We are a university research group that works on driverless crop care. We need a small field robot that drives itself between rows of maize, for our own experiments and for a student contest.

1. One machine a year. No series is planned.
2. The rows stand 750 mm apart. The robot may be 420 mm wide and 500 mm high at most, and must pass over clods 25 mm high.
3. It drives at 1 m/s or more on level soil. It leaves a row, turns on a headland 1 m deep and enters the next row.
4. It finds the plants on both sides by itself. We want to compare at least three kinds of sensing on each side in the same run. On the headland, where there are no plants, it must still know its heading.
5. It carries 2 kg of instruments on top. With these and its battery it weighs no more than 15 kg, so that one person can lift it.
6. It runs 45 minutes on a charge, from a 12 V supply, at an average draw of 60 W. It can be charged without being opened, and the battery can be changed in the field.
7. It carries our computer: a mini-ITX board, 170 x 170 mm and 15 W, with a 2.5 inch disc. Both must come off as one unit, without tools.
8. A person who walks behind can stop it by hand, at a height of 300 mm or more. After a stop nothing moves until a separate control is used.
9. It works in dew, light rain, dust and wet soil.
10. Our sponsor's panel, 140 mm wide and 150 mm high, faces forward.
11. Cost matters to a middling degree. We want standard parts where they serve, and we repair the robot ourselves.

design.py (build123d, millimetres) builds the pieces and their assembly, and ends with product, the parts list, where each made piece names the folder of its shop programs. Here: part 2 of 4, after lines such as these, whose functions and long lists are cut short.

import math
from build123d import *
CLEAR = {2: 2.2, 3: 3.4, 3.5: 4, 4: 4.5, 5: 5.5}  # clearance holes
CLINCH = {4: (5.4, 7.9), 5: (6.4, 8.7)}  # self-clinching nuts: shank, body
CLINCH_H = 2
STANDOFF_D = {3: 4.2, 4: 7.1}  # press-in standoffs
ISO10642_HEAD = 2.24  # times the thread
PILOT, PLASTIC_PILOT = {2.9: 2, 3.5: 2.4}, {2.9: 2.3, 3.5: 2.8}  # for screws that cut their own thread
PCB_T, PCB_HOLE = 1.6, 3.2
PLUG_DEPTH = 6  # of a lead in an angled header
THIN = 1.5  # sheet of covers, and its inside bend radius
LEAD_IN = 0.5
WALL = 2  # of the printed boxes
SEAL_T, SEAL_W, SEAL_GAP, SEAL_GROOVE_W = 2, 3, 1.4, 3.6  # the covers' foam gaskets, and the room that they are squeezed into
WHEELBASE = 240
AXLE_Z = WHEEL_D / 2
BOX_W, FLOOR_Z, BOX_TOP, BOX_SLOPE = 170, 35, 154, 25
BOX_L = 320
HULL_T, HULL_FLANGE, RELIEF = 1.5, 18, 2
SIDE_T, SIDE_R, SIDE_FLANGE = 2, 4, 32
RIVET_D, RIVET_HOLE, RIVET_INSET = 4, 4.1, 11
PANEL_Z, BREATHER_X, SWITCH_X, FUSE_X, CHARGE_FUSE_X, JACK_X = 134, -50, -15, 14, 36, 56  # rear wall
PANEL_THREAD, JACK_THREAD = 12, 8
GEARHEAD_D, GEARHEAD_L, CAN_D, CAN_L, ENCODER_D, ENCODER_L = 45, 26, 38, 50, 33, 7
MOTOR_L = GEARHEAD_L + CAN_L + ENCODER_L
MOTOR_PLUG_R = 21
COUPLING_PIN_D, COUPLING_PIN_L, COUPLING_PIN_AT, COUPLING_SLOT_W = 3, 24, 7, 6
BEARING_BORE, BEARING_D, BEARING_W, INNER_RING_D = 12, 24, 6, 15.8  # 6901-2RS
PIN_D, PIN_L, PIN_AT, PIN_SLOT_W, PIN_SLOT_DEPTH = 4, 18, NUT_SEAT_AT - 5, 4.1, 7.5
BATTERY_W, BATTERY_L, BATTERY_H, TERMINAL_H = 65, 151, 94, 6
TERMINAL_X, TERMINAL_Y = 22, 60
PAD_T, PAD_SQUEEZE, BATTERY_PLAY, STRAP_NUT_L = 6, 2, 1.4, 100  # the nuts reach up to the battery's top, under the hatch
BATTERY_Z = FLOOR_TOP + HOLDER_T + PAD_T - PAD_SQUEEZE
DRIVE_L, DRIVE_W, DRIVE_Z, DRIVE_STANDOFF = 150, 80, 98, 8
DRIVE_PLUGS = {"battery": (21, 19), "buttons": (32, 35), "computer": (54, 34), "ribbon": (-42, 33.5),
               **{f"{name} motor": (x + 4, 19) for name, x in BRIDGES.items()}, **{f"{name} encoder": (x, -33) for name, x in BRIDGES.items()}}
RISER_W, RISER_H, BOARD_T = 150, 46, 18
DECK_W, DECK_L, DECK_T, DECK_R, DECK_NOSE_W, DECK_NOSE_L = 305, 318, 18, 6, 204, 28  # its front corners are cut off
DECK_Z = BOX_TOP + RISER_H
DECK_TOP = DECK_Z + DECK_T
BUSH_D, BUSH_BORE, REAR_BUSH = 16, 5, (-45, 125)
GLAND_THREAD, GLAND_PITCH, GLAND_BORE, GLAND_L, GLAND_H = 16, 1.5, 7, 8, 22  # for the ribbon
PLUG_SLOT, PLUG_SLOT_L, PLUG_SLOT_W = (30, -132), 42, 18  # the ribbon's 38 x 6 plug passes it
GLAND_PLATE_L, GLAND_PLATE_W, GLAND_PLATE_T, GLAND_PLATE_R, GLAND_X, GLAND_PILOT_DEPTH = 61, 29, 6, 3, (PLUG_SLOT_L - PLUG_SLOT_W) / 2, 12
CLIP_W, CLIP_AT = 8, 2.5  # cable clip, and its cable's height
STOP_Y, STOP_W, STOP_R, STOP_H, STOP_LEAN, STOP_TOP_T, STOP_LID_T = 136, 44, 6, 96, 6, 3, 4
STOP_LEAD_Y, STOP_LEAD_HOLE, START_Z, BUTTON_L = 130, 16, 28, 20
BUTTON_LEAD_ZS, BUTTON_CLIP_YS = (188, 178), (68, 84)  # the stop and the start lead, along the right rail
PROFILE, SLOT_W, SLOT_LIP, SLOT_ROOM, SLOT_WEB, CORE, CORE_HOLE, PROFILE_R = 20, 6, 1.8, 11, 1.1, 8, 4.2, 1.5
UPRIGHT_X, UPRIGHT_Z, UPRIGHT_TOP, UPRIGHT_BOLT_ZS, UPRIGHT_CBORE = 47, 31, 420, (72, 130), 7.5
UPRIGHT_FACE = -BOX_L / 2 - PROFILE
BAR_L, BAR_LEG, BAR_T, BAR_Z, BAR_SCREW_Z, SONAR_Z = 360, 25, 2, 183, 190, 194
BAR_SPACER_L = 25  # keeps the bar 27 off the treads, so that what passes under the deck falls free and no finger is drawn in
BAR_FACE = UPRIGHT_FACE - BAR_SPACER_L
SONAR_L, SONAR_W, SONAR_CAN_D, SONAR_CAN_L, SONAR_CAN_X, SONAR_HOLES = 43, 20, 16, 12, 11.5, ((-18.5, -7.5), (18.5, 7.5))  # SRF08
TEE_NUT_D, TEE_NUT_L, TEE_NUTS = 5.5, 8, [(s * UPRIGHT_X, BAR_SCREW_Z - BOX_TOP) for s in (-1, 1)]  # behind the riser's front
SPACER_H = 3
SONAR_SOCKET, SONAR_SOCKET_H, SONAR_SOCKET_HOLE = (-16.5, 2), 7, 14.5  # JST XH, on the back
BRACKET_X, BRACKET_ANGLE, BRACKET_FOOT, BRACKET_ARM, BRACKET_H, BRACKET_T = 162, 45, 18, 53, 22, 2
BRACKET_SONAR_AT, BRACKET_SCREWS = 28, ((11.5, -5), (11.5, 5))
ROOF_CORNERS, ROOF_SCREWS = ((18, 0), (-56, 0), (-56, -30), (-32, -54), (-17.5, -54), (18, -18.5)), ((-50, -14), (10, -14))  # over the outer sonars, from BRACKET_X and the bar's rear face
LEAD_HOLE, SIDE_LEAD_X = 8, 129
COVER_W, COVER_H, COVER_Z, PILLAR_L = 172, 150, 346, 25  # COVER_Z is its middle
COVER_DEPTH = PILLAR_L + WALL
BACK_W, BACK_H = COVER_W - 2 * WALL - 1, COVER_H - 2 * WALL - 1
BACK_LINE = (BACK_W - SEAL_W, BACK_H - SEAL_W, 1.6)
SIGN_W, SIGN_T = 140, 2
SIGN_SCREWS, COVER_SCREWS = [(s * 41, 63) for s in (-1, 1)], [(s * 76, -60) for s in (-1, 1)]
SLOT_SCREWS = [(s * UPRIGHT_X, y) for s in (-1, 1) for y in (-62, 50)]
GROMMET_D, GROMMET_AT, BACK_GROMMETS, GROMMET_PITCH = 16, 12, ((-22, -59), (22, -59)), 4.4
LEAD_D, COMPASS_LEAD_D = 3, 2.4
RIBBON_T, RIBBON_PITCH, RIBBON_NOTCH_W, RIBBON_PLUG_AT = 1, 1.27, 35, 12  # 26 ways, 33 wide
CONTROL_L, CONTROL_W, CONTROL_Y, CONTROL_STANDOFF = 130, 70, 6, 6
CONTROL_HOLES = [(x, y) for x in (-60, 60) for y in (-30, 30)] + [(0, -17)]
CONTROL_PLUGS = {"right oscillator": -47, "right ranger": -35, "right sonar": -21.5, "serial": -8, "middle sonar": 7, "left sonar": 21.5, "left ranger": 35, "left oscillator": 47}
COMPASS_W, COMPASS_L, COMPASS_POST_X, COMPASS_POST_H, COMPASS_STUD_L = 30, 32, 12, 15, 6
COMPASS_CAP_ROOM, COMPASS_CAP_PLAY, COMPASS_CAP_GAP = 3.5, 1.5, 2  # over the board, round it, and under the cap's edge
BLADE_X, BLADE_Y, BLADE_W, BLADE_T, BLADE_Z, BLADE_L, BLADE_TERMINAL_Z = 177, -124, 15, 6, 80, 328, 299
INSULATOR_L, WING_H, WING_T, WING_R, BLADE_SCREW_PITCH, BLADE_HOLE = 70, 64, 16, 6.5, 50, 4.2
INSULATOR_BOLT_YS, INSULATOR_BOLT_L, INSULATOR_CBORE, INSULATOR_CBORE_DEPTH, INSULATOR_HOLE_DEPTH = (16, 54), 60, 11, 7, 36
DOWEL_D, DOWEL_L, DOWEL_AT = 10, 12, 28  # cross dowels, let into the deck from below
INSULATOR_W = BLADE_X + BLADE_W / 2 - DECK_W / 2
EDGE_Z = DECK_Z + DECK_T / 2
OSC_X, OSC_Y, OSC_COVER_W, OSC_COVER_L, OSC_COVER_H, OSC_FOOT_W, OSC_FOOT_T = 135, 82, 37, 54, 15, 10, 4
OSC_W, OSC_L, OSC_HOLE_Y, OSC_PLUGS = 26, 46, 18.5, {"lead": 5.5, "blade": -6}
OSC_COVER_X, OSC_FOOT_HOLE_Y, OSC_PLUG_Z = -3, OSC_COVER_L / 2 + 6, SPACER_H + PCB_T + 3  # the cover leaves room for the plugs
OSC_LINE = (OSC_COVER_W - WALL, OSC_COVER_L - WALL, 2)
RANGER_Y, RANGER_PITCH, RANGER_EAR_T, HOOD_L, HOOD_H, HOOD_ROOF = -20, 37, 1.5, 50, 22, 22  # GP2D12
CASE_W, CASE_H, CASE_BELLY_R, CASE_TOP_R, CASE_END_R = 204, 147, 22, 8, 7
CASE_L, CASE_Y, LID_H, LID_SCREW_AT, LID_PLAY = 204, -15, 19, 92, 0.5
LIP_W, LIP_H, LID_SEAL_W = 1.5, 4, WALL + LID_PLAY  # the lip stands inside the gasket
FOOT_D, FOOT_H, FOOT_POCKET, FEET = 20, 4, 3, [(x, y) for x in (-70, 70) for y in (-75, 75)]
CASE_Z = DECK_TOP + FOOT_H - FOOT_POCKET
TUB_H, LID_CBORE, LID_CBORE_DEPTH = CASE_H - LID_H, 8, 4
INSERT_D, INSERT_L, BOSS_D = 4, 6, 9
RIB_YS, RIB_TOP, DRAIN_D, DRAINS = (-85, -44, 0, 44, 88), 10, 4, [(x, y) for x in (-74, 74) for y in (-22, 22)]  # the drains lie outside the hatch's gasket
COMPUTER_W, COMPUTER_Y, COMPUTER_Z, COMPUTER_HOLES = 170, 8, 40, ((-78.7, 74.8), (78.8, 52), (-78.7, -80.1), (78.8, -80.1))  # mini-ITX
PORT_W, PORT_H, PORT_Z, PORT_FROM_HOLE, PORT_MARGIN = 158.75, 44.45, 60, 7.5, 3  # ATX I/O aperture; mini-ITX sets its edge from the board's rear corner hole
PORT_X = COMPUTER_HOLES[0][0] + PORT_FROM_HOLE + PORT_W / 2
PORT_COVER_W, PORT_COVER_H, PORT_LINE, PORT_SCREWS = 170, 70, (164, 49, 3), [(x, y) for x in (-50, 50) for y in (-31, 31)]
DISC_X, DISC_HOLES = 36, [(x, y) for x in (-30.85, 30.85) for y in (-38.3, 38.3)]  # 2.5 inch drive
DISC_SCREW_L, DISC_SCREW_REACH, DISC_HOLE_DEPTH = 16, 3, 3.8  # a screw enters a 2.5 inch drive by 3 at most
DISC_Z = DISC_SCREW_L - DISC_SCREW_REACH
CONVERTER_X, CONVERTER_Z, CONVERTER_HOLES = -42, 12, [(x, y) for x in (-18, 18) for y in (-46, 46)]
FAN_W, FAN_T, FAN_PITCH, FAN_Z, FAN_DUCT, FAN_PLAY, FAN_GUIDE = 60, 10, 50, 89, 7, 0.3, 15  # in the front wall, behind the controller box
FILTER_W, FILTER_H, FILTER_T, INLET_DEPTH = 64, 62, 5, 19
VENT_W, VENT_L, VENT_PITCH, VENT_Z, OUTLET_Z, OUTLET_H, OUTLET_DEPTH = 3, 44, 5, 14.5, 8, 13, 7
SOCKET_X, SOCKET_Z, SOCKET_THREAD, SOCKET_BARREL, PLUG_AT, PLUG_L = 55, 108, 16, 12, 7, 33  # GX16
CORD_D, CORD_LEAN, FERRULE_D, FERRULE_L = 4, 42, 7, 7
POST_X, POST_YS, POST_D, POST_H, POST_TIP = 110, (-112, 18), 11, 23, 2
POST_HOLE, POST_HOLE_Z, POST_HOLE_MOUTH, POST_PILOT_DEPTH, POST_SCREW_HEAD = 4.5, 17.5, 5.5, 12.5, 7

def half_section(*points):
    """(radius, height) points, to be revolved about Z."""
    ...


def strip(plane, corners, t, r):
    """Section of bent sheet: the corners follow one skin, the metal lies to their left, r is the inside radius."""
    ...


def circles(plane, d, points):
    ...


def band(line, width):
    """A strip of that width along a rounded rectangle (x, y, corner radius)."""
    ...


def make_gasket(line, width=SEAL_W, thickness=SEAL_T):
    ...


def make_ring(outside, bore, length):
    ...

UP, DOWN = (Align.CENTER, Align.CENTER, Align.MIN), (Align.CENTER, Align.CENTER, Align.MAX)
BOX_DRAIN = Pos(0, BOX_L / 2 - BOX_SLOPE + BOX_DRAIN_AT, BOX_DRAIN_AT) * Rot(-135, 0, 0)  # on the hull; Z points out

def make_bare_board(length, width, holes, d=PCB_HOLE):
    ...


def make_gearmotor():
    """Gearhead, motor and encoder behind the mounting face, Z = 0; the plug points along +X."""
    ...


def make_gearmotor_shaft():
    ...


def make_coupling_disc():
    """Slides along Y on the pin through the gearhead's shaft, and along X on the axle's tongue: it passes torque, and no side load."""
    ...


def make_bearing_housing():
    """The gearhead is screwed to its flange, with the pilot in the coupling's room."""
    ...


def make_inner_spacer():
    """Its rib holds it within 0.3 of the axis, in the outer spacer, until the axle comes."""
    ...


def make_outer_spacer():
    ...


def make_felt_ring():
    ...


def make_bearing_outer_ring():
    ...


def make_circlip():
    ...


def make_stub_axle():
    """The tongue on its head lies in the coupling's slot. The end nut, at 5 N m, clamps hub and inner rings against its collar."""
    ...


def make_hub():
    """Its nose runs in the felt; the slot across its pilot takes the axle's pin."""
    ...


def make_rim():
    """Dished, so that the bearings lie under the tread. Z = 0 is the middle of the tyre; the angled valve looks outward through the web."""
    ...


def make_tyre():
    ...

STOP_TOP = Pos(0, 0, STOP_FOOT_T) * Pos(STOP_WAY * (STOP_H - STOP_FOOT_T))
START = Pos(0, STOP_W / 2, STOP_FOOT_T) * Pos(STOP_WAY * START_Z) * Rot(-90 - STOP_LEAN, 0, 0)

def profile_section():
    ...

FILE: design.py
def make_upright():
    bolts = [(0, z - UPRIGHT_Z) for z in UPRIGHT_BOLT_ZS]
    with BuildPart() as upright:
        extrude(profile_section(), UPRIGHT_TOP - UPRIGHT_Z)
        extrude(circles(Plane.XZ, CLEAR[4], [*bolts, (0, BAR_SCREW_Z - UPRIGHT_Z)]), PROFILE, both=True, mode=Mode.SUBTRACT)
        extrude(circles(Plane.XZ.offset(CORE / 2), UPRIGHT_CBORE, bolts), PROFILE, mode=Mode.SUBTRACT)
    return upright.part


def make_bar_spacer():  # an offcut of the uprights' profile; the bar's screw passes its core
    with BuildPart() as spacer:
        extrude(profile_section(), BAR_SPACER_L)
    return spacer.part


def make_slot_nut():  # Z = 0 is the profile's face
    half = [(2.9, -0.4), (2.9, -SLOT_LIP), (5, -SLOT_LIP), (5, -3.2), (3.4, -4.8)]
    with BuildPart() as nut:
        extrude(half_section(*half[::-1], *[(-x, z) for x, z in half]), 5, both=True)
        Hole(4 / 2)
    return nut.part


BAR_SCREWS = [(s * UPRIGHT_X, BAR_SCREW_Z - SONAR_Z) for s in (1, -1)]
BAR_HOLES = [(CLEAR[4], BAR_SCREWS), (LEAD_HOLE, [(s * SIDE_LEAD_X, 0) for s in (-1, 1)]), (SONAR_SOCKET_HOLE, [SONAR_SOCKET]),
             (CLEAR[3], [(s * (BRACKET_X + x), y) for s in (-1, 1) for x, y in BRACKET_SCREWS])]
BAR_THREADS = [(2, SONAR_HOLES)]


def bar_section():
    top = BAR_Z + BAR_LEG - SONAR_Z
    with BuildSketch() as section:
        Polygon((top - BAR_LEG, 0), (top, 0), (top, BAR_LEG), (top - BAR_T, BAR_LEG), (top - BAR_T, BAR_T), (top - BAR_LEG, BAR_T), align=None)
    return section.sketch


def make_cross_bar():
    """Angle 25 x 25 x 2; the top leg roofs the middle sonar and carries the outer ones' roofs. Z = 0 lies on the spacers, Y = 0 at the sonars' height."""
    with BuildPart() as bar:
        extrude(Plane.YZ * bar_section(), BAR_L / 2, both=True)
        extrude(circles(Plane.XZ.offset(SONAR_Z - BAR_Z - BAR_LEG), CLEAR[3], [(s * (BRACKET_X + x), -y) for s in (-1, 1) for x, y in ROOF_SCREWS]), BAR_T, mode=Mode.SUBTRACT)
        for d, points in BAR_HOLES + BAR_THREADS:
            extrude(circles(Plane.XY, d, points), BAR_T, mode=Mode.SUBTRACT)
    return bar.part


BRACKET_SEAT = Pos(0, 0, BRACKET_T) * Rot(0, BRACKET_ANGLE, 0) * Pos(-BRACKET_SONAR_AT, 0, 0)


def make_sonar_bracket():
    """Its foot lies on Z = 0; the arm turns a sonar toward the row."""
    angle = math.radians(BRACKET_ANGLE)
    corners = [(BRACKET_FOOT, BRACKET_T), (0, BRACKET_T), (-BRACKET_ARM * math.cos(angle), BRACKET_T + BRACKET_ARM * math.sin(angle))]
    with BuildPart() as bracket:
        extrude(strip(Plane.XZ, corners, BRACKET_T, BRACKET_T), BRACKET_H / 2, both=True)
        extrude(circles(Plane.XY, CLEAR[3], BRACKET_SCREWS), BRACKET_T, mode=Mode.SUBTRACT)
        extrude(circles(Plane(BRACKET_SEAT), 2, SONAR_HOLES), -BRACKET_T, mode=Mode.SUBTRACT)  # M2
        with BuildSketch(Plane(BRACKET_SEAT)), Locations(SONAR_SOCKET):
            RectangleRounded(7.5, 13.6, 1)
        extrude(amount=-BRACKET_T, mode=Mode.SUBTRACT)
    return bracket.part


def make_sonar_roof():
    """Lies on the cross bar's top leg. Z = 0 is the middle of the sheet, so that it serves on either side when turned over."""
    with BuildPart() as roof:
        with BuildSketch():
            Polygon(*ROOF_CORNERS, align=None)
            fillet(vertices(), 3)
            with Locations(*ROOF_SCREWS):
                Circle(CLEAR[3] / 2, mode=Mode.SUBTRACT)
        extrude(amount=THIN / 2, both=True)
    return roof.part


def make_sonar():
    cans = [(s * SONAR_CAN_X, 0) for s in (-1, 1)]
    with BuildPart() as sonar:
        Box(SONAR_L, SONAR_W, PCB_T, align=UP)
        extrude(circles(Plane.XY.offset(PCB_T), SONAR_CAN_D, cans), SONAR_CAN_L)
        extrude(circles(Plane.XY.offset(PCB_T + SONAR_CAN_L), SONAR_CAN_D - 3, cans), -1.5, mode=Mode.SUBTRACT)
        extrude(circles(Plane.XY, CLEAR[2], SONAR_HOLES), PCB_T, mode=Mode.SUBTRACT)
        with Locations(SONAR_SOCKET):
            Box(5.8, 12.4, SONAR_SOCKET_H, align=DOWN)
    return sonar.part


# ---------------------------------------------------------------- controller box; Z = 0 lies on the uprights, Y is up

def make_controller_back():
    with BuildPart() as back:
        with BuildSketch():
            RectangleRounded(BACK_W, BACK_H, 3)
        extrude(amount=THIN)
        for d, points in ((STANDOFF_D[4], SIGN_SCREWS + COVER_SCREWS), (STANDOFF_D[3], [(x, y + CONTROL_Y) for x, y in CONTROL_HOLES]), (CLEAR[4], SLOT_SCREWS), (GROMMET_D, BACK_GROMMETS)):
            extrude(circles(Plane.XY, d, points), THIN, mode=Mode.SUBTRACT)
    return back.part


def make_controller_cover():
    """A closed pan; the compass stands on its top. Its rim stands round the back plate, and its ledge bears on the gasket.
    The ribbon lies flat on the gasket, in a notch that is open to the rear: the cover grips it, and comes off without it."""
    x, y, posts = COVER_W / 2, COVER_H / 2, [(s * COMPASS_POST_X, GROMMET_AT) for s in (-1, 1)]
    with BuildPart() as cover:
        for inset, r, mode in ((0, 3, Mode.ADD), (WALL, 1, Mode.SUBTRACT)):
            with BuildSketch():
                RectangleRounded(COVER_W - 2 * inset, COVER_H - 2 * inset, r)
            extrude(amount=COVER_DEPTH - inset, mode=mode)
        fillet(cover.edges().group_by(Axis.Z)[-1], 2)
        with BuildSketch(Plane.XY.offset(THIN + SEAL_GAP)):
            Rectangle(COVER_W - WALL, COVER_H - WALL)
            RectangleRounded(BACK_W - 2 * SEAL_W, BACK_H - 2 * SEAL_W, 1, mode=Mode.SUBTRACT)
        extrude(amount=WALL + RIBBON_T)
        extrude(circles(Plane.XY.offset(COVER_DEPTH), CLEAR[4], SIGN_SCREWS + COVER_SCREWS), -WALL, mode=Mode.SUBTRACT)
        with Locations((-x, CONTROL_Y)):
            Box(2 * (WALL + SEAL_W), RIBBON_NOTCH_W, THIN + SEAL_GAP + RIBBON_T, align=(Align.MIN, Align.CENTER, Align.MIN), mode=Mode.SUBTRACT)
        extrude(circles(Plane.XZ.offset(-y), LEAD_HOLE, [(0, GROMMET_AT)]), WALL, mode=Mode.SUBTRACT)
        extrude(circles(Plane.XZ.offset(-y), BOSS_D, posts), INSERT_L + 3)
        extrude(circles(Plane.XZ.offset(-y), INSERT_D, posts), INSERT_L + 1.5, mode=Mode.SUBTRACT)
        extrude(circles(Plane.XZ.offset(y), 3, [(0, GROMMET_AT)]), -WALL, mode=Mode.SUBTRACT)  # drain
    return cover.part


def make_controller_gasket():
    return make_gasket(BACK_LINE)


def make_sign():
    with BuildPart() as sign:
        with BuildSketch():
            RectangleRounded(SIGN_W, COVER_H, 1)
            with Locations(*SIGN_SCREWS):
                Circle(CLEAR[5] / 2, mode=Mode.SUBTRACT)
        extrude(amount=SIGN_T)
    return sign.part


def make_controller_board():
    return make_bare_board(CONTROL_L, CONTROL_W, CONTROL_HOLES)


def make_compass():
    with BuildPart() as compass:
        add(make_bare_board(COMPASS_W, COMPASS_L, [(s * COMPASS_POST_X, 0) for s in (-1, 1)]))
        with Locations((0, 9, PCB_T)):
            Box(18, 7.5, 2.5, align=UP)
        with Locations((-4, -9, PCB_T), (4, -9, PCB_T)):
            Box(5, 6, 2, align=UP)
        Box(13, 5, 9, align=DOWN)  # plug
    return compass.part


def make_compass_cap():
    """Two bosses stand on the compass's board, Z = 0; the skirt ends just above the controller box."""
    low, posts = COMPASS_CAP_GAP - COMPASS_POST_H - PCB_T, [(s * COMPASS_POST_X, 0) for s in (-1, 1)]
    with BuildPart() as cap:
        for inset, r, mode in ((0, 3, Mode.ADD), (WALL, 1, Mode.SUBTRACT)):
            around = 2 * (COMPASS_CAP_PLAY + WALL - inset)
            with BuildSketch(Plane.XY.offset(low)):
                RectangleRounded(COMPASS_W + around, COMPASS_L + around, r)
            extrude(amount=COMPASS_CAP_ROOM + WALL - inset - low, mode=mode)
        extrude(circles(Plane.XY, 6, posts), COMPASS_CAP_ROOM)
        extrude(circles(Plane.XY, CLEAR[3], posts), COMPASS_CAP_ROOM + WALL, mode=Mode.SUBTRACT)
    return cap.part


def make_grommet(hole, bore, panel, bores=((0, 0),)):
    r, lip, bead = hole / 2, hole / 2 + 1.5, hole / 2 + 1
    with BuildPart() as grommet:
        revolve(half_section((0, -1.5), (lip - 1, -1.5), (lip, 0), (r, 0), (r, panel), (bead, panel), (bead - 1, panel + 1.5), (0, panel + 1.5)), Axis.Z)
        with Locations(*bores):
            Hole(bore / 2)
    return grommet.part


def make_compass_post():
    with BuildPart() as post:
        with BuildSketch():
            RegularPolygon(5.5 / 2, 6, major_radius=False)
        extrude(amount=COMPASS_POST_H)
        Cylinder(3 / 2, COMPASS_STUD_L, align=DOWN)
        with Locations((0, 0, COMPASS_POST_H)):
            Hole(3 / 2, COMPASS_STUD_L)
    return post.part


# ---------------------------------------------------------------- blades and rangers

BLADE_HOLES = [EDGE_Z - BLADE_Z + s * BLADE_SCREW_PITCH / 2 for s in (-1, 1)] + [BLADE_TERMINAL_Z - BLADE_Z]


def make_sensing_blade():
    with BuildPart() as blade:
        with BuildSketch(Plane.XZ):
            RectangleRounded(BLADE_W, BLADE_L, 3, align=(Align.CENTER, Align.MIN))
        extrude(amount=BLADE_T)
        extrude(circles(Plane.XZ, BLADE_HOLE, [(0, z) for z in BLADE_HOLES]), BLADE_T, mode=Mode.SUBTRACT)
    return blade.part


WING_HOLES = [(INSULATOR_W - BLADE_W / 2, s * BLADE_SCREW_PITCH / 2) for s in (-1, 1)]


def insulator_outline(plane):
    """A tail as high as the deck is thick, and two wings."""
    with BuildSketch(plane) as outline:
        Rectangle(INSULATOR_L, DECK_T, align=(Align.MIN, Align.CENTER))
        Rectangle(WING_T, WING_H, align=(Align.MIN, Align.CENTER))
        fillet(vertices().sort_by_distance((WING_T, 0))[:2], WING_R)
    return outline.sketch


def make_blade_insulator():  # X = 0 lies on the deck's edge, Y = 0 behind the blade
    """Two bolts draw its tail onto the deck's edge; the blade is bolted through its wings, which hide behind it."""
    with BuildPart() as block:
        Box(INSULATOR_W, INSULATOR_L, DECK_T, align=(Align.MIN, Align.MIN, Align.CENTER))
        extrude(insulator_outline(Plane.YZ.offset(INSULATOR_W)), -BLADE_W)
        extrude(circles(Plane.XZ, BLADE_HOLE, WING_HOLES), -WING_T, mode=Mode.SUBTRACT)
        with Locations(Plane.YZ.offset(INSULATOR_W)), Locations(*[(y, 0) for y in INSULATOR_BOLT_YS]):
            CounterBoreHole(CLEAR[5] / 2, INSULATOR_CBORE / 2, INSULATOR_CBORE_DEPTH, INSULATOR_W)
    return block.part


def make_cross_dowel():  # its thread lies along X
    with BuildPart() as dowel:
        Cylinder(DOWEL_D / 2, DOWEL_L)
        chamfer(dowel.edges().filter_by(GeomType.CIRCLE), LEAD_IN)
        extrude(circles(Plane.YZ, 5, [(0, 0)]), DOWEL_D, both=True, mode=Mode.SUBTRACT)
        with Locations((0, 0, -DOWEL_L / 2)):
            Box(DOWEL_D, 1.2, 1.5, align=UP, mode=Mode.SUBTRACT)
    return dowel.part


def make_ring_terminal():
    with BuildPart() as lug:
        with BuildSketch():
            Circle(4)
            Rectangle(10, 4, align=(Align.MIN, Align.CENTER))
            Circle(2.15, mode=Mode.SUBTRACT)
        extrude(amount=0.8)
        with Locations((11.5, 0, 2)):
            Cylinder(1.9, 7, rotation=(0, 90, 0))
    return lug.part


def make_oscillator_board():
    return make_bare_board(OSC_W, OSC_L, [(0, s * OSC_HOLE_Y) for s in (-1, 1)])


def make_oscillator_cover():
    """Its walls stand on the gasket, its two feet on the deck."""
    feet = [(0, s * OSC_FOOT_HOLE_Y) for s in (-1, 1)]
    with BuildPart() as cover:
        with BuildSketch(Plane.XY.offset(SEAL_GAP)):
            RectangleRounded(OSC_COVER_W, OSC_COVER_L, 3)
        extrude(amount=OSC_COVER_H - SEAL_GAP)
        fillet(cover.edges().group_by(Axis.Z)[-1], 2)
        with BuildSketch(Plane.XY.offset(SEAL_GAP)):
            SlotCenterToCenter(2 * OSC_FOOT_HOLE_Y, OSC_FOOT_W, 90)
        extrude(amount=OSC_FOOT_T - SEAL_GAP)
        with BuildSketch():
            RectangleRounded(OSC_COVER_W - 2 * WALL, OSC_COVER_L - 2 * WALL, 1)
        extrude(amount=OSC_COVER_H - WALL, mode=Mode.SUBTRACT)
        extrude(circles(Plane.XY, OSC_FOOT_W - 1, feet), SEAL_GAP)
        extrude(circles(Plane.XY, CLEAR[3], feet), OSC_FOOT_T, mode=Mode.SUBTRACT)
        extrude(circles(Plane.YZ.offset(-OSC_COVER_W / 2), LEAD_HOLE, [(y, OSC_PLUG_Z) for y in OSC_PLUGS.values()]), WALL, mode=Mode.SUBTRACT)
    return cover.part


def make_oscillator_gasket():
    return make_gasket(OSC_LINE)


RANGER_HOLES = [(s * RANGER_PITCH / 2, 0) for s in (-1, 1)]


def make_ranger_hood():  # Z = 0 lies on the deck's edge, Y is up
    top = HOOD_H - DECK_T / 2
    with BuildPart() as hood:
        extrude(strip(Plane.YZ, [(-DECK_T / 2, 0), (top, 0), (top, HOOD_ROOF)], THIN, THIN), HOOD_L / 2, both=True)
        extrude(circles(Plane.XY, CLEAR[3], RANGER_HOLES), THIN, mode=Mode.SUBTRACT)
    return hood.part


def make_infrared_ranger():
    with BuildPart() as ranger:
        with BuildSketch():
            SlotCenterToCenter(RANGER_PITCH, 7.5)
            with Locations(*RANGER_HOLES):
                Circle(PCB_HOLE / 2, mode=Mode.SUBTRACT)
        extrude(amount=RANGER_EAR_T)
        Box(29.5, 13, 7, align=UP)
        Box(29.5, 8.4, 13.5, align=UP)
        extrude(circles(Plane.XY.offset(13.5), 6, [(-10, 0), (10, 0)]), -1, mode=Mode.SUBTRACT)
        with Locations((0, -9.5, 2)):
            Box(10, 6, 5, align=UP)  # plug
    return ranger.part


# ---------------------------------------------------------------- computer case

def case_body(inset):
    with BuildPart() as body:
        with BuildSketch(Plane.XZ):
            with Locations((0, CASE_H / 2)):
                Rectangle(CASE_W - 2 * inset, CASE_H - 2 * inset)
            fillet(vertices().group_by(Axis.Y)[0], CASE_BELLY_R - inset)
            fillet(vertices().group_by(Axis.Y)[-1], CASE_TOP_R - inset)
        extrude(amount=CASE_L / 2 - inset, both=True)
        ends = body.edges().group_by(Axis.Y)
        fillet(ends[0] + ends[-1], CASE_END_R - inset)
    return body.part


LID_SCREWS = [(x * LID_SCREW_AT, y * LID_SCREW_AT) for x in (-1, 1) for y in (-1, 1)]
FAN_HOLES = [(x * FAN_PITCH / 2, y * FAN_PITCH / 2) for x in (-1, 1) for y in (-1, 1)]
FAN_SCREWS = [(x, y) for x, y in FAN_HOLES if y < 0]  # a driver reaches these through the ports' aperture
COMPUTER_SCREWS = [(x, y + COMPUTER_Y) for x, y in COMPUTER_HOLES]
CASE_INSERTS = [(x, y, COMPUTER_Z) for x, y in COMPUTER_SCREWS] + [(x + CONVERTER_X, y, CONVERTER_Z) for x, y in CONVERTER_HOLES] + [(x, y, TUB_H) for x, y in LID_SCREWS]
DISC_SCREWS = [(x + DISC_X, y) for x, y in DISC_HOLES]


def rim_line(inset):
    return CASE_W - 2 * inset, CASE_L - 2 * inset, CASE_END_R - inset


def rain_hood(width, height, depth):
    """Stands on Z = 0, with its mouth at Y = 0; the sizes are those inside."""
    with BuildPart() as hood:
        Box(width + 2 * WALL, height + WALL, depth + WALL, align=(Align.CENTER, Align.MIN, Align.MIN))
        fillet(hood.edges().filter_by(Axis.X).group_by(Axis.Z)[-1].sort_by(Axis.Y)[-1], 2 * WALL)
        Box(width, height, depth, align=(Align.CENTER, Align.MIN, Align.MIN), mode=Mode.SUBTRACT)
    return hood.part


def corner_blocks(z):
    with BuildSketch(Plane.XY.offset(z)) as blocks:
        with GridLocations(2 * LID_SCREW_AT + 3, 2 * LID_SCREW_AT + 3, 2, 2):
            RectangleRounded(15, 15, 4.5)
    return blocks.sketch


def make_case():
    """The tub. The fan blows in through a filter under the front hood, and the air leaves under the rear one. Hoods, bosses"""
    rim, half = TUB_H - SEAL_GAP, CASE_L / 2
    inlet, ports = Plane(forward(0, -half, FAN_Z)), Plane(rearward(PORT_X, half, PORT_Z))
    with BuildPart() as case:
        add(case_body(0))
        add(case_body(WALL), mode=Mode.SUBTRACT)
        split(bisect_by=Plane.XY.offset(rim), keep=Keep.BOTTOM)
        extrude(corner_blocks(rim), -12)
        extrude(circles(Plane.XY.offset(rim), BOSS_D, LID_SCREWS), SEAL_GAP)
        extrude(Pos(0, 0, rim) * band(rim_line(LID_SEAL_W), 2 * LIP_W), -3)
        extrude(Pos(0, 0, rim) * band(rim_line(LID_SEAL_W + LIP_W / 2), LIP_W), SEAL_GAP + LIP_H)
        with Locations(*[(0, y, RIB_TOP) for y in RIB_YS]):  # they bear the floor over the hatch's gasket
            Box(CASE_W, WALL, RIB_TOP, align=DOWN)
        add(case_body(0), mode=Mode.INTERSECT)
        with BuildSketch(Plane.XZ), Locations((0, WALL)):  # water passes under the ribs to the drains
            Rectangle(2 * DRAIN_D, 3, align=(Align.CENTER, Align.MIN))
        extrude(amount=RIB_YS[-1] + WALL, both=True, mode=Mode.SUBTRACT)
        extrude(circles(Plane.XY, DRAIN_D, DRAINS), WALL, mode=Mode.SUBTRACT)
        for top, points in ((COMPUTER_Z, COMPUTER_SCREWS), (CONVERTER_Z, [(x + CONVERTER_X, y) for x, y in CONVERTER_HOLES]), (DISC_Z, DISC_SCREWS)):
            extrude(circles(Plane.XY.offset(top), BOSS_D, points), WALL - 0.5 - top)
        with Locations(*CASE_INSERTS):
            Cylinder(INSERT_D / 2, INSERT_L + 2, align=DOWN, mode=Mode.SUBTRACT)
        with Locations(*[Pos(x, y) * Rot(180, 0, 0) for x, y in DISC_SCREWS]):
            CounterSinkHole(CLEAR[3] / 2, 3 * ISO10642_HEAD / 2, DISC_Z, 90)
        # Inlet
        with BuildSketch(inlet.offset(-WALL)):
            RectangleRounded(FAN_W, FAN_W, 4)
        extrude(amount=-FAN_DUCT)
        extrude(circles(inlet, FAN_W - 3, [(0, 0)]), -WALL - FAN_DUCT, mode=Mode.SUBTRACT)
        extrude(circles(inlet.offset(-WALL - FAN_DUCT), PILOT[3.5], FAN_SCREWS), FAN_DUCT + 0.5, mode=Mode.SUBTRACT)
        side, back = FAN_W / 2 + FAN_PLAY, -WALL - FAN_DUCT - FAN_T - FAN_PLAY
        with BuildSketch(Plane(inlet.location * Plane.XZ.offset(-FAN_W / 2).location)):  # the fan slides down between two guides, which hold its upper corners
            Polygon((side, -WALL), (side, back), (side - 2 * WALL, back), (side - 2 * WALL, back - WALL), (side + WALL, back - WALL), (side + WALL, -WALL), align=None)
            mirror(about=Plane.YZ)
        extrude(amount=FAN_GUIDE)
        with Locations(inlet):
            with Locations((0, -FILTER_H / 2 - 6)):
                add(rain_hood(FILTER_W, FILTER_H + 6, INLET_DEPTH))
            with Locations((0, 0, FILTER_T)), GridLocations(FILTER_W - 3, 0, 2, 1):  # the mat slides up behind these ribs and sits on the ledge; for washing it is pulled down over it
                Box(3, FILTER_H, WALL, align=UP)
            with Locations((0, -FILTER_H / 2 - WALL / 2)):
                Box(FILTER_W / 2, WALL, 1.5, align=UP)
        # Outlet
        with BuildSketch(Plane(rearward(0, half, VENT_Z))), GridLocations(VENT_L + 4, VENT_PITCH, 3, 2):
            SlotOverall(VENT_L, VENT_W)
        extrude(amount=-WALL, mode=Mode.SUBTRACT)
        with Locations(rearward(0, half, OUTLET_Z)):
            add(rain_hood(3 * (VENT_L + 4), OUTLET_H, OUTLET_DEPTH))
        # Ports, sockets and power button
        with BuildSketch(ports):
            Rectangle(PORT_W, PORT_H)
        extrude(amount=-WALL, mode=Mode.SUBTRACT)
        extrude(circles(ports.offset(SEAL_GAP), BOSS_D, PORT_SCREWS), -INSERT_L - 3)
        extrude(circles(ports.offset(SEAL_GAP), INSERT_D, PORT_SCREWS), -INSERT_L - 2, mode=Mode.SUBTRACT)
        for d, xs in ((SOCKET_THREAD, (-SOCKET_X, SOCKET_X)), (PANEL_THREAD, (0,))):
            extrude(circles(Plane(rearward(0, half, SOCKET_Z)), d + 0.5, [(x, 0) for x in xs]), -WALL, mode=Mode.SUBTRACT)
    return case.part


def make_case_lid():
    """The cords lie half their thickness deep in grooves, over ribs inside"""
    cords = [Pos(0, y + CORD_START - CASE_Y, CORD_Z - CASE_Z) for y in POST_YS]
    with BuildPart() as hollow:
        add(case_body(WALL))
        with Locations(*[(0, cord.position.Y + CORD_LEAN - 1, CASE_H) for cord in cords]):
            Box(CASE_W, 3 * CORD_D, LID_H - LIP_H - 2, align=DOWN, mode=Mode.SUBTRACT)
        add(case_body(WALL + CORD_D / 2))
    with BuildPart() as lid:
        add(case_body(0))
        add(hollow.part, mode=Mode.SUBTRACT)
        split(bisect_by=Plane.XY.offset(TUB_H), keep=Keep.TOP)
        extrude(corner_blocks(TUB_H + LIP_H + LID_PLAY), LID_H)
        extrude(circles(Plane.XY.offset(TUB_H), BOSS_D, LID_SCREWS), LID_H)
        add(case_body(0), mode=Mode.INTERSECT)
        with Locations(Plane.XY.offset(CASE_H)), Locations(*LID_SCREWS):
            CounterBoreHole(CLEAR[3.5] / 2, LID_CBORE / 2, LID_CBORE_DEPTH, LID_H)
        with Locations(*cords):
            add(cord_span(CORD_D + 0.06), mode=Mode.SUBTRACT)
    return lid.part


def make_lid_gasket():
    return make_gasket(rim_line(LID_SEAL_W / 2), LID_SEAL_W)


def make_port_cover():
    with BuildPart() as cover:
        with BuildSketch():
            RectangleRounded(PORT_COVER_W, PORT_COVER_H, 5)
            with Locations(*PORT_SCREWS):
                Circle(CLEAR[3.5] / 2, mode=Mode.SUBTRACT)
        extrude(amount=THIN)
    return cover.part


def make_port_gasket():
    return make_gasket(PORT_LINE)


def make_filter_mat():
    with BuildPart() as mat:
        Box(FILTER_W, FILTER_H, FILTER_T, align=UP)
    return mat.part


IDE_AT, ATX_AT, SERIAL_AT, FAN_PLUG_AT, BUTTON_PLUG_AT, HEADER_H = (DISC_X, -62), (CONVERTER_X, -60), (SOCKET_X, 42), (-6, -62), (20, 42), 9


def make_computer():
    with BuildPart() as computer:
        add(make_bare_board(COMPUTER_W, COMPUTER_W, COMPUTER_HOLES, 4))
        with Locations(Plane.XY.offset(PCB_T)):
            with Locations((PORT_X, 70)):
                Box(PORT_W - 2 * PORT_MARGIN, 24, 30, align=UP)  # ports
            with Locations((0, -42)):
                Box(134, 5, 30, align=UP)  # memory
            with Locations((-15, 2)):
                Box(82, 52, 4, align=UP)
                with GridLocations(8, 0, 11, 1):
                    Box(2, 52, 24, align=UP)  # heat sink
            for at, length, width in ((IDE_AT, 56, 8), (ATX_AT, 44, 10), (SERIAL_AT, 18, 8), (FAN_PLUG_AT, 8, 6), (BUTTON_PLUG_AT, 8, 6)):
                with Locations(at):
                    Box(length, width, HEADER_H, align=UP)
    return computer.part


def make_disc_drive():
    with BuildPart() as disc:
        Box(70, 100, 9.5, align=UP)
        extrude(circles(Plane.XY, 3, DISC_HOLES), DISC_HOLE_DEPTH, mode=Mode.SUBTRACT)
    return disc.part


def make_power_converter():
    with BuildPart() as converter:
        add(make_bare_board(44, 100, CONVERTER_HOLES))
        with Locations(Plane.XY.offset(PCB_T)):
            with Locations((0, -44)):
                Box(26, 10, 10, align=UP)
            with Locations((-16, 30)):
                Box(10, 12, 10, align=UP)
            with GridLocations(16, 18, 2, 3):
                Cylinder(5, 13, align=UP)
    return converter.part


def make_fan():
    """The rotor is drawn in one with its frame"""
    with BuildPart() as fan:
        with BuildSketch():
            RectangleRounded(FAN_W, FAN_W, 4)
            Circle(FAN_W / 2 - 1.5, mode=Mode.SUBTRACT)
            Circle(12)
            with PolarLocations(20, 7):
                Rectangle(19, 3, rotation=20)
            with Locations(*FAN_HOLES):
                Circle(4.3 / 2, mode=Mode.SUBTRACT)
        extrude(amount=FAN_T)
    return fan.part


def make_case_socket():  # the wall's inner face is Z = 0
    with BuildPart() as socket:
        revolve(half_section((0, -9), (6, -9), (6, -2), (9.5, -2), (9.5, 0), (SOCKET_THREAD / 2, 0), (SOCKET_THREAD / 2, SOCKET_BARREL), (0, SOCKET_BARREL)), Axis.Z)
    return socket.part


def make_case_plug():
    ring = SOCKET_BARREL - PLUG_AT
    with BuildPart() as plug:
        revolve(half_section((SOCKET_THREAD / 2, 0), (9.5, 0), (9.5, 9), (7.5, 9), (7.5, 24), (5, PLUG_L), (0, PLUG_L), (0, ring + 2), (SOCKET_THREAD / 2, ring + 2)), Axis.Z)
    return plug.part


def make_cord_post():
    """Screwed on from under the deck. The cord passes its cross hole and ends in a ferrule."""
    r = POST_D / 2
    with BuildPart() as post:
        revolve(half_section((0, 0), (r, 0), (r, POST_H - POST_TIP), (r - POST_TIP, POST_H), (0, POST_H)), Axis.Z)
        Cylinder(PLASTIC_PILOT[3.5] / 2, POST_PILOT_DEPTH, align=UP, mode=Mode.SUBTRACT)
        with Locations(Pos(0, r, POST_HOLE_Z) * Rot(-90, 0, 0)):
            CounterSinkHole(POST_HOLE / 2, POST_HOLE_MOUTH / 2, POST_D, 90)
    return post.part


CORD_Z = DECK_TOP + POST_HOLE_Z
CORD_START = POST_D / 2 + 2.5  # from the post to where the cord turns up

def cord_span(d):
    """A cord from ferrule to ferrule, through two posts and over the lid. The origin lies between the places where it turns up."""
    rise, r = CASE_Z + CASE_H - CORD_Z, CASE_TOP_R + 1
    half = [(POST_X, -CORD_START - POST_D / 2 - FERRULE_L - 1, 0), (POST_X, 0, 0), (CASE_W / 2 + 1, CORD_LEAN, rise)]
    with BuildPart() as span:
        with BuildLine() as path:
            FilletPolyline(*half, *[(-x, y, z) for x, y, z in half[::-1]], radius=[3, r, r, 3])
        with BuildSketch(Plane(origin=path.line @ 0, z_dir=path.line % 0)):
            Circle(d / 2)
        sweep(path=path.line)
    return span.part


def make_shock_cord():
    """Stretched over the case. It stays in its posts, and is rolled off the lid's end to free the case."""
    return cord_span(CORD_D - 0.02)


# ---------------------------------------------------------------- standard parts

def make_screw(d, length, head, key=0, point=0):
    """head: (radius, height) from the shank outward and up."""
    top = head[-1][1]
    tip = [(d / 20, -length), (d / 2, point - length)] if point else [(d * 0.38, -length), (d / 2, d * 0.12 - length)]
    with BuildPart() as screw:
        revolve(half_section((0, -length), *tip, *head, (0, top)), Axis.Z)
        if key:
            with BuildSketch(Plane.XY.offset(top)):
                RegularPolygon(key / 2, 6, major_radius=False)
            extrude(amount=-0.4 * d, mode=Mode.SUBTRACT)
    return screw.part


def make_cap_screw(d, length):
    r, key = {2: (1.9, 1.5), 3: (2.75, 2.5), 4: (3.5, 3), 5: (4.25, 4)}[d]
    return make_screw(d, length, [(d / 2, 0), (r, 0), (r, 0.9 * d), (0.9 * r, d)], key)


def make_button_screw(d, length):
    r, high = 0.95 * d, 0.55 * d
    return make_screw(d, length, [(d / 2, 0), (r, 0), (r, 0.15 * high), (0.8 * r, 0.65 * high), (0.45 * r, high)], 0.6 * d)


def make_countersunk_screw(d, length):
    r = d * ISO10642_HEAD / 2
    return make_screw(d, length, [(d / 2, d / 2 - r), (r, 0)], 0.6 * d)


def make_wood_screw(d, length):
    return make_screw(d, length, [(d / 2, -d / 2), (d, 0)], 0.6 * d, 1.2 * d)


def make_tapping_screw(d, length):
    r = 0.95 * d
    return make_screw(d, length, [(d / 2, 0), (r, 0), (r, 0.45 * d), (0.65 * r, 0.83 * d)], 0.6 * d, 0.8 * d)


def make_nut(d, across, high, collar=0):
    with BuildPart() as nut:
        with BuildSketch():
            RegularPolygon(across / 2, 6, major_radius=False)
        extrude(amount=high)
        if collar:
            with Locations((0, 0, high)):
                Cone(0.47 * across, 0.4 * across, collar, align=UP)
        Hole(d / 2)
    return nut.part


def make_clinch_nut(d):
    shank, body = CLINCH[d]
    with BuildPart() as nut:
        revolve(half_section((d / 2, -0.9), (shank / 2, -0.9), (shank / 2, 0), (body / 2, 0), (body / 2, CLINCH_H), (d / 2, CLINCH_H)), Axis.Z)
    return nut.part


def make_tee_nut():
    with BuildPart() as nut:
        revolve(half_section((2, -TEE_NUT_L), (TEE_NUT_D / 2, -TEE_NUT_L), (TEE_NUT_D / 2, 0), (7.5, 0), (7.5, 1), (2, 1)), Axis.Z)
    return nut.part


def make_rivet(d, grip):
    r, high = 0.875 * d, 0.6 * d
    with BuildPart() as rivet:
        with BuildSketch(Plane.XZ):
            with BuildLine():
                Polyline((r, 0), (d / 2, 0), (d / 2, -grip), (r, -grip))
                TangentArc((0, -grip - high), (r, -grip), tangent=(1, 0))
                Line((0, -grip - high), (0, high))
                TangentArc((0, high), (r, 0), tangent=(1, 0))
            make_face()
        revolve(axis=Axis.Z)
    return rivet.part


def make_pin(d, length):
    with BuildPart() as pin:
        Cylinder(d / 2, length, align=UP)
        chamfer(pin.edges().filter_by(GeomType.CIRCLE), 0.1 * d)
    return pin.part


def make_insert():
    with BuildPart() as insert:
        Cylinder(INSERT_D / 2, INSERT_L, align=DOWN)
        Hole(3 / 2)
    return insert.part


def make_rubber_foot():
    with BuildPart() as foot:
        Cone(0.42 * FOOT_D, FOOT_D / 2, FOOT_H, align=DOWN)
    return foot.part


# ---------------------------------------------------------------- places

def outward(side, x, y, z):
    """Z points out of that side of the robot (+1 left, -1 right), Y up."""
    return Plane(origin=(side * x, y, z), x_dir=(0, side, 0), z_dir=(side, 0, 0)).location


def forward(x, y, z):
    """Z points ahead, Y up."""
    return Plane(origin=(x, y, z), x_dir=(1, 0, 0), z_dir=(0, -1, 0)).location


def rearward(x, y, z):
    return Plane(origin=(x, y, z), x_dir=(-1, 0, 0), z_dir=(0, 1, 0)).location


def at(z):
    return Pos(0, 0, z)


FLIP = Rot(180, 0, 0)
SIDES = (1, -1)
WHEELS = {"front left": (1, -1), "front right": (-1, -1), "rear left": (1, 1), "rear right": (-1, 1)}  # side, end
STATIONS = [outward(side, BOX_W / 2, end * WHEELBASE / 2, AXLE_Z) for side, end in WHEELS.values()]
MOTORS = [station * Rot(0, 0, 180 if side * end > 0 else 0) for station, (side, end) in zip(STATIONS, WHEELS.values())]
DRIVE = outward(1, DRIVE_STANDOFF - BOX_W / 2, 0, DRIVE_Z)
CONTROLLER_BOX = forward(0, UPRIGHT_FACE, COVER_Z)
CONTROLLER = CONTROLLER_BOX * Pos(0, CONTROL_Y, CONTROL_STANDOFF)
COMPASS_BASE = Pos(0, UPRIGHT_FACE - GROMMET_AT, COVER_Z + COVER_H / 2)
BAR = forward(0, BAR_FACE, SONAR_Z)
BRACKETS = [BAR * Rot(0, 0, 90 - 90 * s) * Pos(BRACKET_X, 0, BAR_T) for s in SIDES]
SONAR_SEATS = [BAR * at(BAR_T), *[bracket * BRACKET_SEAT for bracket in BRACKETS]]
ROOFS = [Pos(s * BRACKET_X, BAR_FACE, BAR_Z + BAR_LEG + THIN / 2) * Rot(0, 90 - 90 * s, 0) for s in SIDES]
INSULATORS = [Pos(s * DECK_W / 2, BLADE_Y, EDGE_Z) * Rot(0, 90 - 90 * s, 0) for s in SIDES]
LUGS = [rearward(s * BLADE_X, BLADE_Y, BLADE_TERMINAL_Z) * Rot(0, 0, 90 - 90 * s) for s in SIDES]
OSCILLATORS = [Pos(s * OSC_X, OSC_Y, DECK_TOP) * Rot(0, 0, 90 - 90 * s) for s in SIDES]
OSC_COVERS = [place * Pos(OSC_COVER_X, 0) for place in OSCILLATORS]
RANGERS = [outward(s, DECK_W / 2, RANGER_Y, EDGE_Z) for s in SIDES]
DECK_LEAD_X, RISER_LEAD_Z = 101, DECK_Z - 5
STOP = Pos(0, STOP_Y, DECK_TOP)
STOP_LID = STOP * STOP_TOP
GLAND_PLATE = Pos(*PLUG_SLOT, DECK_TOP)
GLAND = GLAND_PLATE * Pos(GLAND_X, 0, GLAND_PLATE_T)
CASE = Pos(0, CASE_Y, CASE_Z)
INLET, PORTS, POWER_BUTTON = CASE * forward(0, -CASE_L / 2, FAN_Z), CASE * rearward(PORT_X, CASE_L / 2 + SEAL_GAP, PORT_Z), CASE * rearward(0, CASE_L / 2, SOCKET_Z)
FAN = INLET * at(-WALL - FAN_DUCT) * FLIP
SOCKETS = [CASE * rearward(s * SOCKET_X, CASE_L / 2 - WALL, SOCKET_Z) for s in SIDES]
BREATHER, SWITCH, FUSE, CHARGE_FUSE, JACK = (rearward(x, BOX_L / 2, PANEL_Z) for x in (BREATHER_X, SWITCH_X, FUSE_X, CHARGE_FUSE_X, JACK_X))
DRAIN = at(FLOOR_Z) * BOX_DRAIN


# ---------------------------------------------------------------- cables

def rounded(corners, radius, offset=(0, 0, 0)):
    """Points and directions along corners that are rounded by radius; a strand of a ribbon keeps its offset through the bends."""
    corners, offset = [Vector(*c) for c in corners], Vector(offset)
    ways = [(b - a).normalized() for a, b in zip(corners, corners[1:])]
    points = [(corners[0] + offset, ways[0])]
    for corner, a, b in zip(corners[1:], ways, ways[1:]):
        angle, axis = a.get_angle(b), Axis((0, 0, 0), a.cross(b))
        start = corner - a * radius * math.tan(math.radians(angle / 2))
        spoke = a.cross(axis.direction) * radius
        points += [(start - spoke + (spoke + offset).rotate(axis, turn), a.rotate(axis, turn)) for turn in (0, angle / 2, angle)]
        offset = offset.rotate(axis, angle)
    return points + [(corners[-1] + offset, ways[-1])]


def cable(d, colour, *corners):
    return laid(d, colour, rounded(corners, 3.2 * d))


def laid(d, colour, way):
    return {"d": d, "finish": f"{colour} rubber", "through": [["frame", [round(v, 2) for v in p], [round(v, 3) for v in w]] for p, w in way]}


def spot(place, x=0, y=0, z=0):
    return tuple((place * Pos(x, y, z)).position)


def drive_plug(name, lane, along=0, up=0):
    """From a plug of the drive board out to the lane at that x, beside the battery."""
    x, y = DRIVE_PLUGS[name]
    start = spot(DRIVE, x + along, y + up, PCB_T + 1)
    return [start, (lane, *start[1:])]


def motor_cables():
    """Front leads run forward and rear leads back: none crosses the battery's strap."""
    cables, tail = [], BOX_W / 2 - MOTOR_L + ENCODER_L / 2
    for name, (side, end) in WHEELS.items():
        plug, turn = end * (WHEELBASE / 2 - MOTOR_PLUG_R), end * (85.5 - 3 * side)
        for d, colour, socket, lane, along, up in ((2.4, "red", "motor", -51 + 3 * side - 1.4 * end, 2, 3 + 1.5 * (end + 1)), (2.4, "black", "motor", -51 + 3 * side + 1.4 * end, -2, 6 - 1.5 * (end + 1)),
                                                   (3, "grey", "encoder", -50 + 3 * side, 0, -4)):
            z = AXLE_Z + up
            cables.append(cable(d, colour, *drive_plug(f"{name} {socket}", lane, along), (lane, turn, z), (side * tail, turn, z), (side * tail, plug, z)))
    return cables


def supply_cables():
    plus, minus = ((s * TERMINAL_X, TERMINAL_Y, BATTERY_Z + BATTERY_H + TERMINAL_H) for s in SIDES)
    fuse_tip, fuse_side, switch_in, switch_out = spot(FUSE, z=-47), spot(FUSE, 0, 5.4, -24), spot(SWITCH, -8, 0, -HULL_T - 28), spot(SWITCH, 8, 0, -HULL_T - 28)
    charge_tip, charge_side, jack_plus, jack_minus = spot(CHARGE_FUSE, z=-47), spot(CHARGE_FUSE, 0, 5.4, -24), spot(JACK, 1.5, 0, -13), spot(JACK, -1.5, 0, -13)
    cables = [
        cable(3.5, "red", plus, (*plus[:2], 158), (FUSE_X, 84, 158), (FUSE_X, 100, PANEL_Z), fuse_tip),
        cable(3.5, "red", fuse_side, (*fuse_side[:2], 162), (switch_in[0], 112, 162), (switch_in[0], 112, PANEL_Z), switch_in),
        cable(3.5, "red", switch_out, (switch_out[0], 112, PANEL_Z), (-40, 90, 158), (-40, DRIVE_PLUGS["battery"][0], 158), *drive_plug("battery", -40, up=-3.6)[::-1]),
        cable(3.5, "black", minus, (*minus[:2], 166), (-47, DRIVE_PLUGS["battery"][0], 166), *drive_plug("battery", -47, up=3.6)[::-1]),
        cable(3.5, "red", charge_tip, (CHARGE_FUSE_X, 98, PANEL_Z), (CHARGE_FUSE_X, 98, 167), (FUSE_X, fuse_side[1] + 3.5, 167), (FUSE_X, fuse_side[1] + 3.5, fuse_side[2])),
        cable(2, "red", jack_plus, (jack_plus[0], charge_side[1], PANEL_Z), (jack_plus[0], charge_side[1], 148), (*charge_side[:2], 148), charge_side),
        cable(2, "black", jack_minus, (jack_minus[0], 100, PANEL_Z), (44, 72, 168), (minus[0] + 3, TERMINAL_Y, 166), (minus[0] + 3, *minus[1:])),
    ]
    # Each button has a pair of cores, from its tags into a sheath: down the pillar, through two clips on the right rail, and past the flange's edge strip to the plug
    rail = BOARD_T - RISER_W / 2 + CLIP_AT
    buttons = (("yellow", STOP_LID * at(STOP_LID_T - 40), 5, (-4, STOP_LEAD_Y - 2, 254)), ("green", STOP * START * at(-BUTTON_L), 2.5, (0, STOP_LEAD_Y + 1, 238)))  # tags, half their pitch, the sheath's end
    for (colour, tags, half, end), z, pole in zip(buttons, BUTTON_LEAD_ZS, (-3.75, 3.75)):
        plug, lane = drive_plug("buttons", -47, pole)
        cables += [laid(1.3, colour, [(spot(tags, s * half), -Plane(tags).z_dir), (spot(Pos(end), s * 0.65), (0, 0, -1))]) for s in SIDES]
        cables.append(cable(LEAD_D, colour, end, (*end[:2], z), (rail, 94, z), (rail, 58, z), (*lane[:2], z), lane, plug))
    socket, (plug, lane) = spot(SOCKETS[1], z=PLUG_AT + PLUG_L), drive_plug("computer", -46)
    return cables + [cable(5, "black", socket, (socket[0], 143, socket[2]), (REAR_BUSH[0], 143, 275), (*REAR_BUSH, 245), (*REAR_BUSH, 170), (*lane[:2], 170), lane, plug)]


def ribbon_cables():
    """The 26-way lead from the controller to the drive board. It lies flat from its plug out through the cover's notch; then its cores are parted, hang in a loop,
    and gather into a round jacket, whose end is sealed."""
    notch, outside, over = THIN + SEAL_GAP + RIBBON_T / 2, -COVER_W / 2 - 3.5, spot(GLAND, z=GLAND_H + 23)
    flat = [spot(CONTROLLER_BOX, x, CONTROL_Y, z) for x, z in ((PLUG_DEPTH - CONTROL_L / 2, RIBBON_PLUG_AT), (-74, RIBBON_PLUG_AT), (-76.5, notch), (outside, notch), (outside, -2))]
    loop = [((-83, -161, 345), (0, 0.6, 0.8), 0.05), ((-82, -151, 316), (-0.5, 0.85, 0.2), 0.2), ((-91, -146, 283), (-0.9, 0.4, 0), 0.4), ((-87, -140, 251), (-0.8, 0.3, -0.5), 0.55),
            ((-64, -135, 236), (-0.2, 0.5, -0.85), 0.55), ((-39, over[1], 231), (0, 0.8, -0.6), 0.65), ((-18, over[1], 237), (0, 1, 0), 1)]  # middle, the way across, how far it is gathered
    jacket = [(-10, over[1], 246), (9, *over[1:]), over, (*over[:2], 160)]
    bundle = [(column - 2, row - (rows - 1) / 2) for column, rows in enumerate((4, 6, 6, 6, 4)) for row in range(rows)]
    colours, middles, cables = "brown red orange yellow green blue purple grey white black".split(), [Vector(p) for p in (flat[-1], *[p for p, _, _ in loop], jacket[0])], []
    for k, (column, row) in enumerate(bundle):
        across = (k - (len(bundle) - 1) / 2) * RIBBON_PITCH
        way = rounded(flat, 3.2 * RIBBON_T, (0, 0, across))
        points = [way[-1][0]]
        for (middle, wide, gathered), a, b in zip(loop, middles, middles[2:]):
            thick = (b - a).cross(Vector(wide)).normalized()
            points.append(Vector(middle) + Vector(wide) * (across * (1 - gathered) + column * gathered * RIBBON_T) + thick * row * gathered * RIBBON_T)
        points.append(points[-1] + middles[-1] - middles[-2])
        cables.append(laid(RIBBON_T, colours[k % 10], way + [(p, (b - a).normalized()) for a, p, b in zip(points, points[1:], [*points[2:], points[-1]])]))
    plug, lane = drive_plug("ribbon", -44)
    return cables + [cable(GLAND_BORE, "dark grey", *jacket, (lane[0], -108, lane[2]), lane, plug)]


def through_the_back(name, side, across, up):
    """From a plug of the controller out through one of the four bores of a grommet in the back plate, to behind the uprights."""
    across, up = across * GROMMET_PITCH / 2, up * GROMMET_PITCH / 2
    x, y, z = spot(CONTROLLER, CONTROL_PLUGS[name], PLUG_DEPTH - CONTROL_W / 2, PCB_T + 3)
    hole_x, _, hole_z = spot(CONTROLLER_BOX, side * (BACK_GROMMETS[1][0] + across), BACK_GROMMETS[1][1] + up)
    return [(x, y, z), (x, y, z - PLUG_DEPTH - 7), (hole_x, -198, hole_z), (hole_x, -154 - across, hole_z)]


def sensor_cables():
    on_deck, beside, foot, cables = DECK_TOP + CLIP_AT, UPRIGHT_X + PROFILE / 2 + 2, CASE_Y - CASE_L / 2 - 2.5, []
    outside = beside + LEAD_D + 1
    sonar_plug = lambda k, back=0: spot(SONAR_SEATS[k], *SONAR_SOCKET, SPACER_H - SONAR_SOCKET_H - back)
    for k, (s, hand) in enumerate(zip(SIDES, ("left", "right"))):
        way, along = through_the_back(f"{hand} sonar", s, -1, 1), BAR_Z + BAR_LEG + 1
        cables.append(cable(LEAD_D, "red" if s > 0 else "light grey", *way, (s * outside, *way[-1][1:]), (s * outside, -172, 250), (s * outside, -172, along + 6), (s * 80, BAR_FACE + 4, along),
                            (s * 112, BAR_FACE + 4, along), (s * SIDE_LEAD_X, BAR_FACE + 17, SONAR_Z), (s * SIDE_LEAD_X, BAR_FACE - 10, SONAR_Z), sonar_plug(k + 1, 10), sonar_plug(k + 1)))
        way, ranger, rail = through_the_back(f"{hand} ranger", s, 1, 1), spot(RANGERS[k], 0, -12.5, THIN + 4.5), s * (RISER_W / 2 + CLIP_AT)
        cables.append(cable(LEAD_D, "light grey", *way, (s * beside, *way[-1][1:]), (s * beside, -163, 245), (s * beside, -165, 208), (rail, -168, RISER_LEAD_Z),
                            (rail, RANGER_Y, RISER_LEAD_Z), (s * 125, RANGER_Y, 184), (*ranger[:2], 184), ranger))
        lead, blade = (spot(OSCILLATORS[k], PLUG_DEPTH - OSC_W / 2, OSC_PLUGS[plug], OSC_PLUG_Z) for plug in ("lead", "blade"))
        way = through_the_back(f"{hand} oscillator", s, 1, -1)
        cables.append(cable(LEAD_D, "grey", *way, (s * 54, *way[-1][1:]), (s * 54, way[-1][1], on_deck), (s * 80, -140, on_deck), (s * DECK_LEAD_X, -125, on_deck), (s * DECK_LEAD_X, 50, on_deck),
                            (s * DECK_LEAD_X, *lead[1:]), lead))
        lug = spot(LUGS[k], 15, 0, 2)
        cables.append(cable(LEAD_D, "purple", lug, (s * 135, *lug[1:]), (s * 121, -40, 277), (s * 113, 45, 250), (s * 104.5, blade[1], 246), (s * 102, *blade[1:]), blade))
    way, inner = through_the_back("middle sonar", 1, -1, -1), UPRIGHT_X - PROFILE / 2 - 2
    cables.append(cable(LEAD_D, "light grey", *way, (inner, -152, 268), (inner, -168, 235), (inner, -172, SONAR_Z), sonar_plug(0, 14), sonar_plug(0)))
    loop = [(0, CONTROL_Y + CONTROL_W / 2 - PLUG_DEPTH), (0, 48.5), (32, 48.5), (32, 64), (0, 64)]  # lets the cover be lifted off
    cables.append(cable(COMPASS_LEAD_D, "green", *[spot(CONTROLLER_BOX, x, y, GROMMET_AT) for x, y in loop], spot(COMPASS_BASE, z=COMPASS_POST_H - 9)))
    way, socket = through_the_back("serial", -1, -1, -1), spot(SOCKETS[0], z=PLUG_AT + PLUG_L)
    return cables + [cable(LEAD_D, "grey", *way, (0, -144, way[-1][2]), (40, -144, 280), (58, foot - 1, 270), (62, foot - 3, on_deck + 3), (94.6, foot - 3, on_deck),
                           (94.6, 120, on_deck), (SOCKET_X, 143, 250), (SOCKET_X, 143, socket[2]), socket)]


def case_cables():
    inside, supply, gap = CASE_L / 2 - WALL, CONVERTER_Z + PCB_T + 5, COMPUTER_W / 2 + 7
    ahead, fan, button = COMPUTER_Y - gap, FAN_DUCT + FAN_T - inside, CASE_L / 2 - BUTTON_L
    down = lambda header, z, x=0: [(header[0] + x, header[1] + COMPUTER_Y, level) for level in (z, COMPUTER_Z + PCB_T + HEADER_H)]
    runs = [
        (4, "red", (-SOCKET_X, inside - 9, SOCKET_Z), (-SOCKET_X, 62, SOCKET_Z), (-gap, 30, 82), (-gap, 30, supply), (CONVERTER_X - 21, 30, supply)),
        (4.5, "yellow", (CONVERTER_X, -49, supply), (CONVERTER_X, ahead, supply), (CONVERTER_X, ahead, 72), *down(ATX_AT, 72)),
        (3, "grey", (DISC_X, -50, DISC_Z + 5), (DISC_X, ahead, DISC_Z + 5), (DISC_X, ahead, 68), *down(IDE_AT, 68)),
        (3, "grey", (SOCKET_X, inside - 9, SOCKET_Z), *down(SERIAL_AT, SOCKET_Z)),
        *[(1.4, colour, (x, fan, FAN_Z), (x, fan + 10, FAN_Z), *down(FAN_PLUG_AT, FAN_Z, x)) for colour, x in (("red", -1.25), ("black", 1.25))],
        *[(1.4, "green", (x, button, SOCKET_Z), (x, button - 10, SOCKET_Z), *down(BUTTON_PLUG_AT, SOCKET_Z, x)) for x in (-2.5, 2.5)],
    ]
    return [cable(d, colour, *[spot(CASE, *corner) for corner in corners]) for d, colour, *corners in runs]


if __name__ == "__main__":
    m3x6, m3x10, m4x12, m4x16, m4x30 = make_button_screw(3, 6), make_button_screw(3, 10), make_button_screw(4, 12), make_button_screw(4, 16), make_button_screw(4, 30)
    disc_screw, small_tapping, tapping = make_countersunk_screw(3, DISC_SCREW_L), make_tapping_screw(2.9, 16), make_tapping_screw(3.5, 16)
    clinch4, clinch5, lock_nut3, lock_nut4, wave_washer = make_clinch_nut(4), make_clinch_nut(5), make_nut(3, 5.5, 2.4, 1.6), make_nut(4, 7, 3.2, 1.8), make_ring(9, 4.3, 0.5)
    rivet, stud, strap_nut = make_rivet(RIVET_D, SIDE_T + HULL_T), make_pin(4, 15), make_nut(4, 7, STRAP_NUT_L)
    motor, shaft, coupling, housing, axle, hub = make_gearmotor(), make_gearmotor_shaft(), make_coupling_disc(), make_bearing_housing(), make_stub_axle(), make_hub()
    outer_ring, inner_ring = make_bearing_outer_ring(), make_ring(INNER_RING_D, BEARING_BORE, BEARING_W)
    inner_spacer, outer_spacer, felt, circlip, rim, tyre = make_inner_spacer(), make_outer_spacer(), make_felt_ring(), make_circlip(), make_rim(), make_tyre()
    coupling_pin, motor_screw, housing_screw, cross_pin, wheel_bolt = make_pin(COUPLING_PIN_D, COUPLING_PIN_L), make_cap_screw(3, 10), make_cap_screw(4, 10), make_pin(PIN_D, PIN_L), make_button_screw(5, 16)
